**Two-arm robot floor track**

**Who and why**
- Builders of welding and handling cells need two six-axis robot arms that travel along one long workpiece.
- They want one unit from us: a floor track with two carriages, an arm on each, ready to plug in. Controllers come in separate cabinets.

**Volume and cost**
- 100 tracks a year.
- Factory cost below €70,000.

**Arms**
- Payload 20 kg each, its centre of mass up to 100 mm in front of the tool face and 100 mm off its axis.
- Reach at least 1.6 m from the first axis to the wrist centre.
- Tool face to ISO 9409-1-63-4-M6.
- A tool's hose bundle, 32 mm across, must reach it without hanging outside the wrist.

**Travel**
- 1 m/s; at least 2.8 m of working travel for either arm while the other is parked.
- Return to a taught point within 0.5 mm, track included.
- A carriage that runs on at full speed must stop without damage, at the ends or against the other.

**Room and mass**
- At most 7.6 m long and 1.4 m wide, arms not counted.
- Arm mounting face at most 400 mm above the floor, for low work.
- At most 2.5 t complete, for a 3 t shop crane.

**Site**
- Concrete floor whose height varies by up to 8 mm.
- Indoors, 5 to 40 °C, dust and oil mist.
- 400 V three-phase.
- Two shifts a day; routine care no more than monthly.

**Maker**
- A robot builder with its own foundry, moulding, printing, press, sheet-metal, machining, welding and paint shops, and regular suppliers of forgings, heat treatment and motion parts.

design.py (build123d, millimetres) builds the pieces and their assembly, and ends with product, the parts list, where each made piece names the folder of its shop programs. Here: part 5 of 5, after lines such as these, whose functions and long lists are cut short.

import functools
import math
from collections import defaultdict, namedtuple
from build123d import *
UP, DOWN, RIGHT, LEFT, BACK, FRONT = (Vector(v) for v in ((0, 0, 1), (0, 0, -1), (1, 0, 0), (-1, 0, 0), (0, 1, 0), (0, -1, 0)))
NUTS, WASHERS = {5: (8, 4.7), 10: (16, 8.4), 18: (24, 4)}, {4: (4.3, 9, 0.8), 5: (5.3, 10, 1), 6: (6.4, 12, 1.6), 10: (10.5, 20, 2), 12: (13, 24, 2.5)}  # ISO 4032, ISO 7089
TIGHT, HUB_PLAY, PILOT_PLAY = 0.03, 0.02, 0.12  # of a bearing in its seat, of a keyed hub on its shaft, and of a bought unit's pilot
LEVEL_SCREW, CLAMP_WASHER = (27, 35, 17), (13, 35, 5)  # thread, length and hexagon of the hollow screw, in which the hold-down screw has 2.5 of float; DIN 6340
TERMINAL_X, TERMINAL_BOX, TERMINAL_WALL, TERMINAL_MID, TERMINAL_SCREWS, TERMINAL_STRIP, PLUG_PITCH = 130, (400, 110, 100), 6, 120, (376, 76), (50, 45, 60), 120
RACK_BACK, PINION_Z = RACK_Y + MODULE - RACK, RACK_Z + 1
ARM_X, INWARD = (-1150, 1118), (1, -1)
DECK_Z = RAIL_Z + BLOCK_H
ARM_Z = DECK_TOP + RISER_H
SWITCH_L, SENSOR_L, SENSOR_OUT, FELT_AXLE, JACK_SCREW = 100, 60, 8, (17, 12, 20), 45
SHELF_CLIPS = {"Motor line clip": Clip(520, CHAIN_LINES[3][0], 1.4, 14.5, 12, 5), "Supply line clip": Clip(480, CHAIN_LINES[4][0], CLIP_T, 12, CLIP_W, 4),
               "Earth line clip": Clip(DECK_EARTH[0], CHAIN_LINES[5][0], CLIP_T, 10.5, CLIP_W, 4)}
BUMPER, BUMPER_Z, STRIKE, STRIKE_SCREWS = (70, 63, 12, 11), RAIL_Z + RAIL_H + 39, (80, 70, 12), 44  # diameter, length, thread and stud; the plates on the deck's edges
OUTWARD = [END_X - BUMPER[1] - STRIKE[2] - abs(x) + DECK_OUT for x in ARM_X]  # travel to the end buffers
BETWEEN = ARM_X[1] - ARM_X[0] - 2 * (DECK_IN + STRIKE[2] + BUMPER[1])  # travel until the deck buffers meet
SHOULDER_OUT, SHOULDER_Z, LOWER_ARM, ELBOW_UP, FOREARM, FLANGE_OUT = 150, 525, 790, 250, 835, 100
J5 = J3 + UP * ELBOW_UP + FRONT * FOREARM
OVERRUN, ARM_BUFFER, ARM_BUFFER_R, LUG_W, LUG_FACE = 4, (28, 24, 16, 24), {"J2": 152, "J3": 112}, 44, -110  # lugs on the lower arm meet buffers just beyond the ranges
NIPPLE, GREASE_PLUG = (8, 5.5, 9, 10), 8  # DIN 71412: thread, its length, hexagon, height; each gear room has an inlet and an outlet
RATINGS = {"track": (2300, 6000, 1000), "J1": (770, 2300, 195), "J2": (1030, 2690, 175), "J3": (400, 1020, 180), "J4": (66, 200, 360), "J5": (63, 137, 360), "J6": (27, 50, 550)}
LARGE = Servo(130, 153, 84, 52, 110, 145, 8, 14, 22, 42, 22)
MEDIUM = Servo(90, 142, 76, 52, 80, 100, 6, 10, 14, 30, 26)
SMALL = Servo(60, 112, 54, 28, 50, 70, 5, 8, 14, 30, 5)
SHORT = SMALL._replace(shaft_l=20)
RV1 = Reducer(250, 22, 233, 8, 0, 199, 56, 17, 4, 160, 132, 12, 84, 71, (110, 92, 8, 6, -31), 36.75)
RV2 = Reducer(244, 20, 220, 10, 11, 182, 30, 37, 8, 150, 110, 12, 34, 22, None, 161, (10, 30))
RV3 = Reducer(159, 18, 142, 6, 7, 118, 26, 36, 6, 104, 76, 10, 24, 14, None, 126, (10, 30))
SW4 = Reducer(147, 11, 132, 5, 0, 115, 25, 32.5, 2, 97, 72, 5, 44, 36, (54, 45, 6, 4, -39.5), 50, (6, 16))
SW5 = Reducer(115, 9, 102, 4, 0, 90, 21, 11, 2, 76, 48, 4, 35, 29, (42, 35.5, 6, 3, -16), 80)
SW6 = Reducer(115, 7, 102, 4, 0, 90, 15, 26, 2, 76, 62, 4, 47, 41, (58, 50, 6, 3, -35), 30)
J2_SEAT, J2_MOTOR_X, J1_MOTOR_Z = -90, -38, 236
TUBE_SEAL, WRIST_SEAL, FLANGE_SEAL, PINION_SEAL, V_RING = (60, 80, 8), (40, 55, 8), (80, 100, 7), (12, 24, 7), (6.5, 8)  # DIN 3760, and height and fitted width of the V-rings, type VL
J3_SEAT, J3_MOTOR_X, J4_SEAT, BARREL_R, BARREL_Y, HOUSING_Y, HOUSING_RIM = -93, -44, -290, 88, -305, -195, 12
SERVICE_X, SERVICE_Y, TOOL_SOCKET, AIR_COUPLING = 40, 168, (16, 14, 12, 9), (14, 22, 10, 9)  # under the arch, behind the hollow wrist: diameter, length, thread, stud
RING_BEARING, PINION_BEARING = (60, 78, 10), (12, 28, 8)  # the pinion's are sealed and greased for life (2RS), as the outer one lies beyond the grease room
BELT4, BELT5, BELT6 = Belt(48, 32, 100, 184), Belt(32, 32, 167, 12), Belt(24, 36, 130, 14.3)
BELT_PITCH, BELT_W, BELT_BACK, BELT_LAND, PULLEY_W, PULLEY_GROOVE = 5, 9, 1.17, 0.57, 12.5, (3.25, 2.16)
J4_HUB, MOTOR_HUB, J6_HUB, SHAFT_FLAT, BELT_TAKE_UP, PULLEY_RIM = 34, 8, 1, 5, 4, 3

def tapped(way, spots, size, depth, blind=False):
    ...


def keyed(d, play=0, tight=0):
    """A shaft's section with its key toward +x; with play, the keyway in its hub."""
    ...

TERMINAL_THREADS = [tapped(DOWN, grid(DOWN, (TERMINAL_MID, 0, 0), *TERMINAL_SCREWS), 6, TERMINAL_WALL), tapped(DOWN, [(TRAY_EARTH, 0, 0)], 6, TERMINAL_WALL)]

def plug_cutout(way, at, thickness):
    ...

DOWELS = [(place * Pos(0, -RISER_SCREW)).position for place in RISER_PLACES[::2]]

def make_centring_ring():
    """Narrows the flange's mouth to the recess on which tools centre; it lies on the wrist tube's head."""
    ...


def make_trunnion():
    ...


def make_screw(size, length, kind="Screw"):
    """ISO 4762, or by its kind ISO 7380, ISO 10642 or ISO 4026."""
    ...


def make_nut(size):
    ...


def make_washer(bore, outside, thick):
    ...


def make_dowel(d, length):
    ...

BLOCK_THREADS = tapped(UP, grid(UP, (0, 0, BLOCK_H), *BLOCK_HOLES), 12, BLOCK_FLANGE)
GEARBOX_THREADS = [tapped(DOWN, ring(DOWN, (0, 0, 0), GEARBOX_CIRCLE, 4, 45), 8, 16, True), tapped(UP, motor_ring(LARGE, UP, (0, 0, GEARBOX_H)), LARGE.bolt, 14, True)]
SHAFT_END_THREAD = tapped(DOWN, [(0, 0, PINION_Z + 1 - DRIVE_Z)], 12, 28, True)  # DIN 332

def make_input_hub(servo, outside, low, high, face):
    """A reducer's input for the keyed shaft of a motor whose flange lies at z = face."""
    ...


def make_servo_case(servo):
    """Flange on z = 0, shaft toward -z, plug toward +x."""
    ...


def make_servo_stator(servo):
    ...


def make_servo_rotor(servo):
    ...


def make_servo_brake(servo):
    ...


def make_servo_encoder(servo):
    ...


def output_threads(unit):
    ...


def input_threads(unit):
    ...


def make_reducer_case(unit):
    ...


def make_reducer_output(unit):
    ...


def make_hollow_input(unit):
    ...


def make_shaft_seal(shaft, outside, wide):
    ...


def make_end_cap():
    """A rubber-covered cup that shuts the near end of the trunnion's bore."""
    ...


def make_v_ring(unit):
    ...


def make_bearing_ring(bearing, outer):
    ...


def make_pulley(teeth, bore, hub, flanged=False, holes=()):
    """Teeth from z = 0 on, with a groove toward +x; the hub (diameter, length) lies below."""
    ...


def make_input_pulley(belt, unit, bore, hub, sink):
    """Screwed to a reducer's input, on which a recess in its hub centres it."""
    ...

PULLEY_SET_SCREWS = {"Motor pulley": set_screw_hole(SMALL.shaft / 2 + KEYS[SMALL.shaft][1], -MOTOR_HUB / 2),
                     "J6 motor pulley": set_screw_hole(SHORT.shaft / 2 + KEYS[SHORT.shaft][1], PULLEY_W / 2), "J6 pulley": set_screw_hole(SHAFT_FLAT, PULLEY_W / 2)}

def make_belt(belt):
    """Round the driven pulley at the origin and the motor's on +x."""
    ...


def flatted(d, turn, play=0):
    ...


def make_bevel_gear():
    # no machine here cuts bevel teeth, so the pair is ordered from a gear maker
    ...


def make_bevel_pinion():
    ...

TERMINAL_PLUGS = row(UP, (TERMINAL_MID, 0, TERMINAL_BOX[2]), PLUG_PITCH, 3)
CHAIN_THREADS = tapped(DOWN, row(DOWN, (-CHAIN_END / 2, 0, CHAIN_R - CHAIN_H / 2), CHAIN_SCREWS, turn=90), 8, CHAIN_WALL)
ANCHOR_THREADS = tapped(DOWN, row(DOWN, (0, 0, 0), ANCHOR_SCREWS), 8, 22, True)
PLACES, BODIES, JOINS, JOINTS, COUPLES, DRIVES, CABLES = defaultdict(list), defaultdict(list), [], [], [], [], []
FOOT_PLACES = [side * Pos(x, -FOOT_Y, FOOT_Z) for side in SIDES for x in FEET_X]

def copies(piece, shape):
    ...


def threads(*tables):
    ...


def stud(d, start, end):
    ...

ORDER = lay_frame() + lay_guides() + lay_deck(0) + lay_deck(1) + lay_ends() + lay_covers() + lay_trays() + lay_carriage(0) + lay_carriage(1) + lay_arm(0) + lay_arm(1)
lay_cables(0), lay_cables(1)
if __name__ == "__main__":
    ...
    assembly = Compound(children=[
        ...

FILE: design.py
        *copies("Centring ring", make_centring_ring()),  # Centring ring
        *copies("Wrist seal", make_shaft_seal(*WRIST_SEAL)),  # Wrist seal
        *copies("End cap", make_end_cap()),  # End cap
        *copies("Trunnion", make_trunnion()),  # Trunnion
        *copies("Bevel gear", make_bevel_gear()),  # Bevel gear
        *copies("Bevel pinion", make_bevel_pinion()),  # Bevel pinion
        *copies("Flange seal", make_shaft_seal(*FLANGE_SEAL)),  # Flange seal
        *copies("Pinion seal", make_shaft_seal(*PINION_SEAL)),  # Pinion seal
        *copies("Ring bearing inner", make_bearing_ring(RING_BEARING, False)),  # Ring bearing inner
        *copies("Ring bearing outer", make_bearing_ring(RING_BEARING, True)),  # Ring bearing outer
        *copies("Pinion bearing inner", make_bearing_ring(PINION_BEARING, False)),  # Pinion bearing inner
        *copies("Pinion bearing outer", make_bearing_ring(PINION_BEARING, True)),  # Pinion bearing outer
        *copies("Large servo case", make_servo_case(LARGE)),  # Large servo case
        *copies("Large servo stator", make_servo_stator(LARGE)),  # Large servo stator
        *copies("Large servo rotor", make_servo_rotor(LARGE)),  # Large servo rotor
        *copies("Large servo brake", make_servo_brake(LARGE)),  # Large servo brake
        *copies("Large servo encoder", make_servo_encoder(LARGE)),  # Large servo encoder
        *copies("Medium servo case", make_servo_case(MEDIUM)),  # Medium servo case
        *copies("Medium servo stator", make_servo_stator(MEDIUM)),  # Medium servo stator
        *copies("Medium servo rotor", make_servo_rotor(MEDIUM)),  # Medium servo rotor
        *copies("Medium servo brake", make_servo_brake(MEDIUM)),  # Medium servo brake
        *copies("Medium servo encoder", make_servo_encoder(MEDIUM)),  # Medium servo encoder
        *copies("Small servo case", make_servo_case(SMALL)),  # Small servo case
        *copies("Small servo stator", make_servo_stator(SMALL)),  # Small servo stator
        *copies("Small servo rotor", make_servo_rotor(SMALL)),  # Small servo rotor
        *copies("Small servo brake", make_servo_brake(SMALL)),  # Small servo brake
        *copies("Small servo encoder", make_servo_encoder(SMALL)),  # Small servo encoder
        *copies("Short servo case", make_servo_case(SHORT)),  # Short servo case
        *copies("Short servo stator", make_servo_stator(SHORT)),  # Short servo stator
        *copies("Short servo rotor", make_servo_rotor(SHORT)),  # Short servo rotor
        *copies("Short servo brake", make_servo_brake(SHORT)),  # Short servo brake
        *copies("Short servo encoder", make_servo_encoder(SHORT)),  # Short servo encoder
        *copies("J1 reducer case", make_reducer_case(RV1)),  # J1 reducer case
        *copies("J1 reducer output", make_reducer_output(RV1)),  # J1 reducer output
        *copies("J1 reducer input", make_hollow_input(RV1)),  # J1 reducer input
        *copies("J2 reducer case", make_reducer_case(RV2)),  # J2 reducer case
        *copies("J2 reducer output", make_reducer_output(RV2)),  # J2 reducer output
        *copies("J2 reducer input", make_input_hub(LARGE, RV2.shaft, -RV2.back, 2, J2_SEAT - J2_MOTOR_X)),  # J2 reducer input
        *copies("J3 reducer case", make_reducer_case(RV3)),  # J3 reducer case
        *copies("J3 reducer output", make_reducer_output(RV3)),  # J3 reducer output
        *copies("J3 reducer input", make_input_hub(MEDIUM, RV3.shaft, -RV3.back, 2, J3_SEAT - J3_MOTOR_X)),  # J3 reducer input
        *copies("J4 reducer case", make_reducer_case(SW4)),  # J4 reducer case
        *copies("J4 reducer output", make_reducer_output(SW4)),  # J4 reducer output
        *copies("J4 reducer input", make_hollow_input(SW4)),  # J4 reducer input
        *copies("J5 reducer case", make_reducer_case(SW5)),  # J5 reducer case
        *copies("J5 reducer output", make_reducer_output(SW5)),  # J5 reducer output
        *copies("J5 reducer input", make_hollow_input(SW5)),  # J5 reducer input
        *copies("J6 reducer case", make_reducer_case(SW6)),  # J6 reducer case
        *copies("J6 reducer output", make_reducer_output(SW6)),  # J6 reducer output
        *copies("J6 reducer input", make_hollow_input(SW6)),  # J6 reducer input
        *copies("J2 V-ring", make_v_ring(RV2)),  # J2 V-ring
        *copies("J3 V-ring", make_v_ring(RV3)),  # J3 V-ring
        *copies("Motor pulley", make_pulley(BELT4.motor, keyed(SMALL.shaft, 0.2, -HUB_PLAY), (30, MOTOR_HUB), True, [PULLEY_SET_SCREWS["Motor pulley"]])),  # Motor pulley
        *copies("J6 motor pulley", make_pulley(BELT6.motor, keyed(SHORT.shaft, 0.2, -HUB_PLAY), None, True, [PULLEY_SET_SCREWS["J6 motor pulley"]])),  # J6 motor pulley
        *copies("J4 pulley", make_input_pulley(BELT4, SW4, SW4.bore, J4_HUB, 2.5)),  # J4 pulley
        *copies("J5 pulley", make_input_pulley(BELT5, SW5, SW5.bore - 2, 0, 4.5)),  # J5 pulley

        *copies("J6 pulley", make_pulley(BELT6.driven, flatted(PINION_BEARING[0], 0, HUB_PLAY), (16, J6_HUB), holes=[PULLEY_SET_SCREWS["J6 pulley"]])),  # J6 pulley
        *copies("J4 belt", make_belt(BELT4)),  # J4 belt
        *copies("J5 belt", make_belt(BELT5)),  # J5 belt
        *copies("J6 belt", make_belt(BELT6)),  # J6 belt
        *copies("Dowel 6x16", make_dowel(6, 16)),  # Dowel 6x16
        *copies("Dowel 6x36", make_dowel(6, 36)),  # Dowel 6x36
        *copies("Dowel 10x30", make_dowel(10, 30)),  # Dowel 10x30
        *copies("Dowel 10x80", make_dowel(10, 80)),  # Dowel 10x80
        *copies("Nut M5", make_nut(5)),  # Nut M5
        *copies("Nut M10", make_nut(10)),  # Nut M10
        *copies("Washer M6", make_washer(*WASHERS[6])),  # Washer M6
        *copies("Washer M12", make_washer(*WASHERS[12])),  # Washer M12
        *copies("Hub washer M4", make_washer(*WASHERS[4])),  # Hub washer M4
        *copies("Hub washer M5", make_washer(*WASHERS[5])),  # Hub washer M5
        *copies("Hub washer M10", make_washer(*WASHERS[10])),  # Hub washer M10
        *copies("Hub washer M12", make_washer(*WASHERS[12])),  # Hub washer M12
        *copies("Button screw M4x10", make_screw(4, 10, "Button screw")),  # Button screw M4x10
        *copies("Button screw M5x10", make_screw(5, 10, "Button screw")),  # Button screw M5x10
        *copies("Button screw M6x12", make_screw(6, 12, "Button screw")),  # Button screw M6x12
        *copies("Button screw M6x45", make_screw(6, 45, "Button screw")),  # Button screw M6x45
        *copies("Countersunk screw M8x25", make_screw(8, 25, "Countersunk screw")),  # Countersunk screw M8x25
        *copies("Countersunk screw M12x45", make_screw(12, 45, "Countersunk screw")),  # Countersunk screw M12x45
        *copies("Hub screw M4x16", make_screw(4, 16)),  # Hub screw M4x16
        *copies("Hub screw M5x20", make_screw(5, 20)),  # Hub screw M5x20
        *copies("Hub screw M10x35", make_screw(10, 35)),  # Hub screw M10x35
        *copies("Hub screw M12x45", make_screw(12, 45)),  # Hub screw M12x45
        *copies("Screw M3x12", make_screw(3, 12)),  # Screw M3x12
        *copies("Screw M3x25", make_screw(3, 25)),  # Screw M3x25
        *copies("Screw M4x10", make_screw(4, 10)),  # Screw M4x10
        *copies("Screw M4x16", make_screw(4, 16)),  # Screw M4x16
        *copies("Screw M4x20", make_screw(4, 20)),  # Screw M4x20
        *copies("Screw M4x50", make_screw(4, 50)),  # Screw M4x50
        *copies("Screw M5x14", make_screw(5, 14)),  # Screw M5x14
        *copies("Screw M5x20", make_screw(5, 20)),  # Screw M5x20
        *copies("Screw M5x25", make_screw(5, 25)),  # Screw M5x25
        *copies("Screw M5x45", make_screw(5, 45)),  # Screw M5x45
        *copies("Screw M6x16", make_screw(6, 16)),  # Screw M6x16
        *copies("Screw M6x20", make_screw(6, 20)),  # Screw M6x20
        *copies("Screw M6x25", make_screw(6, 25)),  # Screw M6x25
        *copies("Screw M6x30", make_screw(6, 30)),  # Screw M6x30
        *copies("Screw M8x20", make_screw(8, 20)),  # Screw M8x20
        *copies("Screw M8x25", make_screw(8, 25)),  # Screw M8x25
        *copies("Screw M8x30", make_screw(8, 30)),  # Screw M8x30
        *copies("Screw M8x35", make_screw(8, 35)),  # Screw M8x35
        *copies("Screw M10x25", make_screw(10, 25)),  # Screw M10x25
        *copies("Screw M10x35", make_screw(10, 35)),  # Screw M10x35
        *copies("Screw M10x50", make_screw(10, 50)),  # Screw M10x50
        *copies("Screw M12x30", make_screw(12, 30)),  # Screw M12x30
        *copies("Screw M12x35", make_screw(12, 35)),  # Screw M12x35
        *copies("Screw M12x40", make_screw(12, 40)),  # Screw M12x40
        *copies("Screw M12x45", make_screw(12, 45)),  # Screw M12x45
        *copies("Screw M12x60", make_screw(12, 60)),  # Screw M12x60
        *copies("Screw M16x40", make_screw(16, 40)),  # Screw M16x40
        *copies("Set screw M4x6", make_screw(4, 6, "Set screw")),  # Set screw M4x6
        *copies("Set screw M5x6", make_screw(5, 6, "Set screw")),  # Set screw M5x6
        *copies("Set screw M10x45", make_screw(10, 45, "Set screw")),  # Set screw M10x45
    ])
    WHITE, YELLOW, RED, BLACK, GREY, DARK = "#ececee paint", "#f0c830 paint", "#d92b30 paint", "#1e1e20 paint", "#4a4a4c paint", "blackened steel"
    STEEL, THIN, ALLOY, CAST = "mild steel S235", "steel DC01", "aluminium 6061-T6", "aluminium A356"
    made = {
        (STEEL, WHITE): ("Beam", "Cross member", "Rail seat", "Rack seat", "Foot", "Floor pad", "End flange", "End plate", "Mirrored end plate", "Lifting lug", "Cam", "Tray arm",
                         "Tray joiner", "Zero mark"),
        (THIN, WHITE): ("Cover", "End cover", "Mirrored end cover", "Tray", "Middle tray", "Motor box", "Motor box lid", "Pump box", "Window box", "Pump box lid", "Motor box side", "Pump box side"),
        (STEEL, BLACK): ("Deck", "Mirrored deck", "Stop bracket", "Stop gusset", "Connector plate"),
        (STEEL, DARK): ("Riser", "Drive plate", "Jack block", "Cable tube", "Wrist tube", "Strike plate", "Stop finger"),
        (STEEL, RED): ("Bracket foot", "Bracket leg", "Low shelf", "Bracket post", "Post cap", "Chain shelf"),
        ("acrylic", "#17171a plastic"): ("Pane",), ("PA12", "#1e1e20 plastic"): ("Pinion guard",),
        ("cast iron", BLACK): ("Base",), ("cast iron", YELLOW): ("Turret",),
        (CAST, YELLOW): ("Lower arm", "Elbow", "Forearm"), (CAST, "#242426 paint"): ("Wrist",),
        (THIN, YELLOW): ("Cable guard",), (ALLOY, YELLOW): ("Elbow cover", "Belt lid", "Hose eye", "Cheek cover"), (ALLOY, GREY): ("Wrist cap",),
        (ALLOY, "aluminium"): ("Conduit", "Motor plate"),
        ("alloy steel 42CrMo4", "steel"): ("J1 wheel", "J1 pinion"), ("steel C45", DARK): ("Trunnion", "End disc", "Centring ring"), ("steel C45", GREY): ("Tool flange",)}
    pieces = {name: {"folder": name.lower().replace(" ", "_"), "material": material, "finish": finish} for (material, finish), names in made.items() for name in names}
    standards = {"Screw": "ISO4762", "Hub screw": "ISO4762", "Button screw": "ISO7380", "Countersunk screw": "ISO10642", "Set screw": "ISO4026",
                 "Nut": "ISO4032", "Washer": "ISO7089", "Hub washer": "ISO7089", "Dowel": "ISO2338"}
    pieces |= {name: {"bought": f"{standards[kind]} {size}" + " 12.9" * (kind == "Hub screw")} | ({"finish": YELLOW} if kind.startswith("Hub") else {})
               for name in PLACES for kind, _, size in [name.rpartition(" ")] if kind in standards}
    pieces["Screw M12x60"]["finish"] = "zinc steel"
    pieces |= {"Stop pin": {"bought": "ISO2338 20x45", "finish": YELLOW}, "Pinion bearing inner": {"bought": "BEARING 6001"}, "Pinion bearing outer": {"bought": "BEARING 6001"}}

    def bought(sold_as, finish, material, grams, **tapped_parts):
        """The parts of one bought unit, by their masses."""
        for name, mass in grams.items():
            holes = tapped_parts.get(name.split()[-1].lower())
            pieces[name] = {"bought": sold_as, "finish": finish, "material": material, "grams": mass} | ({"threads": holes} if holes else {})

    bought("profile rail guide, size 45, flanged blocks", DARK, "steel", {"Rail": 70000, "Block": 2700}, block=threads(BLOCK_THREADS))
    bought("helical rack, module 2, 24 x 24, six lengths of 1000, hardened and ground", DARK, "steel", {"Rack": 24300})
    bought("helical pinion, module 2, 30 teeth, bore 32, hardened and ground", "steel", "steel", {"Pinion": 470})
    bought("felt lubrication pinion, module 2, 20 teeth, on its axle", "steel", "steel", {"Felt pinion": 15, "Felt pinion axle": 105}, axle=stud(10, DECK_Z - PINION_Z, DECK_Z - PINION_Z + 20))
    pieces["Felt pinion"] |= {"finish": "#d9d2c0 plastic", "material": "felt"}
    bought("planetary gearbox 120, 10:1, 250 N m", BLACK, "steel", {"Gearbox case": 6800, "Gearbox output": 2500, "Gearbox input": 700},
           case=threads(*GEARBOX_THREADS), output=threads(SHAFT_END_THREAD))
    for size, sold_as, cap, masses in (("Large", "AC servo motor 130, 400 V 2.5 kW 8 N m 5000 rpm, shaft seal, brake 24 V, absolute encoder, thermal protector", RED, (2500, 4000, 2300, 1400, 300)),
                                       ("Medium", "AC servo motor 90, 400 V 1.2 kW 4 N m 5000 rpm, shaft seal, brake 24 V, absolute encoder, thermal protector", RED, (1200, 2000, 1050, 650, 200)),
                                       ("Small", "AC servo motor 60, 400 V 400 W 1.27 N m 5000 rpm, brake 24 V, absolute encoder, thermal protector", BLACK, (380, 620, 360, 260, 80)),
                                       ("Short", "AC servo motor 60 with short shaft, 400 V 400 W 1.27 N m 5000 rpm, brake 24 V, absolute encoder, thermal protector", BLACK, (380, 620, 350, 260, 80))):
        bought(sold_as, BLACK, "steel", dict(zip((f"{size} servo {part}" for part in ("case", "stator", "rotor", "brake", "encoder")), masses)))
        pieces[f"{size} servo stator"]["finish"], pieces[f"{size} servo rotor"]["finish"], pieces[f"{size} servo encoder"]["finish"] = "copper", "steel", cap
    for axis, unit, sold_as, masses in (("J1", RV1, "hollow cycloidal reducer 100, 36.75:1, with main bearings", (11500, 6400, 1400)),
                                        ("J2", RV2, "cycloidal reducer 110, 161:1, with main bearings", (12500, 4500, 200)),
                                        ("J3", RV3, "cycloidal reducer 42, 126:1, with main bearings", (4600, 1600, 100)),
                                        ("J4", SW4, "hollow strain wave reducer 32, 50:1, with crossed roller bearing for 580 N m of tilt", (2000, 800, 300)),
                                        ("J5", SW5, "short hollow strain wave reducer 25, 80:1, 63 N m, with crossed roller bearing", (800, 390, 120)),
                                        ("J6", SW6, "wide-bore strain wave reducer 25, 30:1, 27 N m, with crossed roller bearing", (850, 240, 210))):
        bought(sold_as, DARK, "steel", dict(zip((f"{axis} reducer {part}" for part in ("case", "output", "input")), masses)),
               output=threads(output_threads(unit)), input=unit.hub and threads(input_threads(unit)))
    bought("bevel gear, module 2, 40 teeth, hardened and ground, bore 41", "steel", "steel", {"Bevel gear": 370})
    bought("bevel pinion shaft, module 2, 16 teeth, hardened and ground", "steel", "steel", {"Bevel pinion": 110})
    bought("thin section bearing 60 x 78 x 10, radial, sealed", "steel", "steel", {"Ring bearing inner": 45, "Ring bearing outer": 60})
    for axis, belt, mass, holes in (("J4", BELT4, 270, None), ("J5", BELT5, 40, None), ("J6", BELT6, 30, threads(PULLEY_SET_SCREWS["J6 pulley"]))):
        bought(f"timing belt HTD 5M, 9 x {belt.teeth * BELT_PITCH}, aramid cords", "black rubber", "rubber", {f"{axis} belt": round(belt.teeth / 5)})
        bought(f"timing pulley HTD 5M, {belt.driven} teeth, bored for {axis}", "aluminium", "aluminium 7075-T6", {f"{axis} pulley": mass}, pulley=holes)
    for name, belt, mass in (("Motor pulley", BELT4, 70), ("J6 motor pulley", BELT6, 75)):
        bought(f"timing pulley HTD 5M, {belt.motor} teeth, flanged, bore {SMALL.shaft}, keyway", "aluminium", "aluminium 7075-T6", {name: mass}, pulley=threads(PULLEY_SET_SCREWS[name]))
    for name, sold_as, mass in (("Tube seal", "shaft seal 60 x 80 x 8 NBR", 30), ("Flange seal", "shaft seal 80 x 100 x 7 NBR", 32), ("Pinion seal", "shaft seal 12 x 24 x 7 NBR", 4),
                                ("J2 V-ring", "V-ring VL 250 NBR", 45), ("J3 V-ring", "V-ring VL 160 NBR", 27),
                                ("Wrist seal", "shaft seal 40 x 55 x 8 NBR", 16), ("Sleeve grommet", "rubber grommet 52 x 44 NBR", 14), ("Conduit bush", "rubber grommet 30 x 26 NBR", 5),
                                ("End cap", "sealing end cap 38 x 7 NBR", 12), ("Shelf cable clamp", "cable clamp grommet 110 x 60, six lines, NBR", 95),
                                ("Box cable clamp", "cable clamp grommet 110 x 60, seven lines, NBR", 95), ("Tube bush", "rubber grommet 52 x 46 NBR", 12)):
        bought(sold_as, "black rubber", "rubber NBR", {name: mass})
    for name in ("End buffer", "Deck buffer"):
        bought("cellular polyurethane buffer 70 x 63 M12, 400 J", "black rubber", "rubber", {name: 240}, buffer=stud(BUMPER[2], 0, -BUMPER[3]))
    bought("stop pin 28 x 24 M16, class 10.9, with steel collar and polyurethane sleeve", "black rubber", "steel", {"Arm buffer": 120}, buffer=stud(ARM_BUFFER[2], 0, -ARM_BUFFER[3]))
    bought("grease nipple DIN 71412 A M8", "zinc steel", "steel", {"Grease nipple": 5}, nipple=stud(NIPPLE[0], 0, -NIPPLE[1]))
    bought("sealing plug DIN 906 M8", "zinc steel", "steel", {"Grease plug": 2.5}, plug=stud(NIPPLE[0], 0, -GREASE_PLUG))
    bought("hollow levelling screw M27 x 2 x 35, hexagon 17 through", "zinc steel", "steel", {"Levelling screw": 86}, screw=stud(LEVEL_SCREW[0], 0, LEVEL_SCREW[1]))
    bought("clamping washer DIN 6340, 13 x 35 x 5", "zinc steel", "steel", {"Clamping washer": 32})
    bought("panel socket M12, 8 poles, 30 V 2 A", "steel", "brass", {"Tool socket": 18}, socket=stud(TOOL_SOCKET[2], 0, -TOOL_SOCKET[3]))
    bought("air coupling M10 for tube 6, self-sealing, 10 bar", "brass", "brass", {"Air coupling": 22}, coupling=stud(AIR_COUPLING[2], 0, -AIR_COUPLING[3]))
    bought("aluminium spacer 16 x 6.4 x 30", YELLOW, "aluminium", {"Guard spacer": 14})
    for name, contacts in (("Connector", "6 x 40 A and 20 x 16 A at 500 V"), ("Signal connector", "51 x 10 A at 160 V and an air coupling"), ("Track connector", "3 x 40 A at 500 V and 24 x 10 A")):
        bought(f"modular heavy duty connector 16 B, keyed hood and bulkhead housing, {contacts}", "#38383c paint", "aluminium", {name: 420})
    bought("die-cast terminal box 400 x 110 x 100, IP66, with terminal strip 500 V 32 A", "#d4d5d8 paint", "aluminium", {"Terminal box": 3400},
           box=threads(*TERMINAL_THREADS, *(plug_cutout(UP, spot, TERMINAL_WALL)[1] for spot in TERMINAL_PLUGS)))
    bought("oil pump 24 V 20 W with 2 l reservoir", "#26262a plastic", "aluminium", {"Oil pump": 4200})
    bought("oil manifold, five metered outlets", "brass", "brass", {"Oil manifold": 150})
    bought("junction box IP65 with terminals", "#8a8c90 plastic", "ABS", {"Junction box": 600})
    bought("inductive proximity switch M18 x 1, 24 V", "steel", "brass", {"Limit switch": 90}, switch=stud(18, 0, SWITCH_L))
    bought("laser distance sensor M18 x 1, 24 V", "steel", "brass", {"Distance sensor": 60}, sensor=stud(18, 0, SENSOR_L))
    bought("hex lock nut M18x1, 24 across flats, 4 high", "steel", "brass", {"Sensor nut": 8}, nut=threads(tapped(UP, [(0, 0, NUTS[18][1])], 18, NUTS[18][1])))
    bought("nylon P-clip 4 mm, 10 wide, M4, black", "black plastic", "PA6", {"Line clip": 0.55})
    for (name, clip), mass in zip(SHELF_CLIPS.items(), (1.43, 0.75, 0.6)):
        bought(f"nylon P-clip {clip.line} mm, {clip.wide} wide, M{clip.screw}, black", "black plastic", "PA6", {name: mass})
    bought("crimp ring terminal M6, bare, 4-6 mm2", "tin", "copper", {"Earth tag": 1.9})
    bought("toothed lock washer DIN 6798 A, M6", "zinc steel", "steel", {"Lock washer": 0.35})
    bought("enclosed cable chain 220 x 105, radius 265, 30 links, 3.5 m, with moving and fixed end", "#222224 plastic", "PA6-GF30", {"Cable chain": 15000, "Chain anchor": 250},
           chain=threads(CHAIN_THREADS), anchor=threads(ANCHOR_THREADS))

    def pose(side, *values):
        return {f"{axis} {side}": value for axis, value in zip(RATINGS, values)}

    product = {
        "name": "Twin-carriage robot floor track",
        "yearly": 100,
        "pieces": pieces,
        "bodies": BODIES,
        "joins": JOINS,
        "joints": JOINTS,
        "stops": [{"joint": "track A", "at": -OUTWARD[0], "between": ["Strike plate-1", "End buffer-3"]}, {"joint": "track B", "at": OUTWARD[1], "between": ["Strike plate-6", "End buffer-1"]},
                  {"joint": "track A", "at": BETWEEN + OUTWARD[1], "between": ["Deck buffer-1", "Deck buffer-3"]},
                  {"joint": "track B", "at": -BETWEEN - OUTWARD[0], "between": ["Deck buffer-3", "Deck buffer-1"]}],
        "couples": COUPLES,
        "drives": DRIVES,
        "tools": [{"on": f"Tool flange-{k + 1}", "at": Vector(x, 0, ARM_Z) + J5 + FRONT * FLANGE_OUT, "payload_kg": 20} for k, x in enumerate(ARM_X)],
        # Supply, from each arm's cabinet to three connectors on its terminal box: seven servo amplifiers on 400 V three-phase behind a 20 A breaker, 24 V behind a 10 A fuse, and air at 6 bar.
        # The 24 V branches for the tool and for the junction box each have a 2 A fuse of their own in the cabinet.
        # The stop circuit there cuts the amplifiers, and the brakes close. An overtravel switch trips it, and so does a distance sensor at 400 from the other carriage; work ends 220 short of the end buffers.
        # Connector and 20 mm trunk: the phases of J1, J2 (6 A, 18 A peak, 1.5 mm2) on six 40 A contacts; of J3 (3 A, 9 A peak, 1 mm2) and J4, J5, J6 (1.2 A, 4 A peak, 0.5 mm2) on twelve of 16 A.
        # Signal connector and 16 mm trunk: six brake pairs from the amplifiers' 24 V outputs (1 A), six screened encoder pairs and eight cores for the tool, 38 contacts; beside it the 8 mm air hose.
        # Track connector: the track motor's phases (6 A, 18 A peak, 1.5 mm2) on three 40 A contacts, with brake and encoder in its 13 mm line;
        # and in the 8 mm line 24 V to the junction box, the pump (1 A) and, back to the cabinet's inputs, the home switch, the overtravel switch and the distance sensor. The pale lines carry oil.
        # Behind the base's two connectors the cores join in one torsion-proof line to each motor: phases and earth, brake pair, screened encoder pair. Two 6 mm lines feed the tool.
        # Green, 6 mm2: earth, from the terminal box to a screw on the tray and to one on the deck. Turret, elbow and forearm are earthed through the motors that are bolted to them.
        "cables": CABLES,
        "order": ORDER,
        "show": [{"move": pose("A", -700, 35, 30, -15, 40, -50, 90) | pose("B", -500, -30, 25, -10, -40, -55, -90), "seconds": 1.6},
                 {"move": pose("A", 500, -20, 45, 5, -35, -70, -180) | pose("B", 700, 25, 40, 0, 35, -65, 180), "seconds": 2.2},
                 {"move": pose("A", 100, -95, 5, 20, 90, 40, 200) | pose("B", 1300, 95, -10, 25, -90, 45, -280), "seconds": 1.4},
                 {"move": pose("A", *[0] * 7) | pose("B", *[0] * 7), "seconds": 1.4}],
        "stands": False,
        "mounted": [f"Floor pad-{k + 1}" for k in range(len(FOOT_PLACES))],  # by two M12 anchors each, which belong to the floor
        "spec": {"grams": 2020000, "volts": 400},
    }
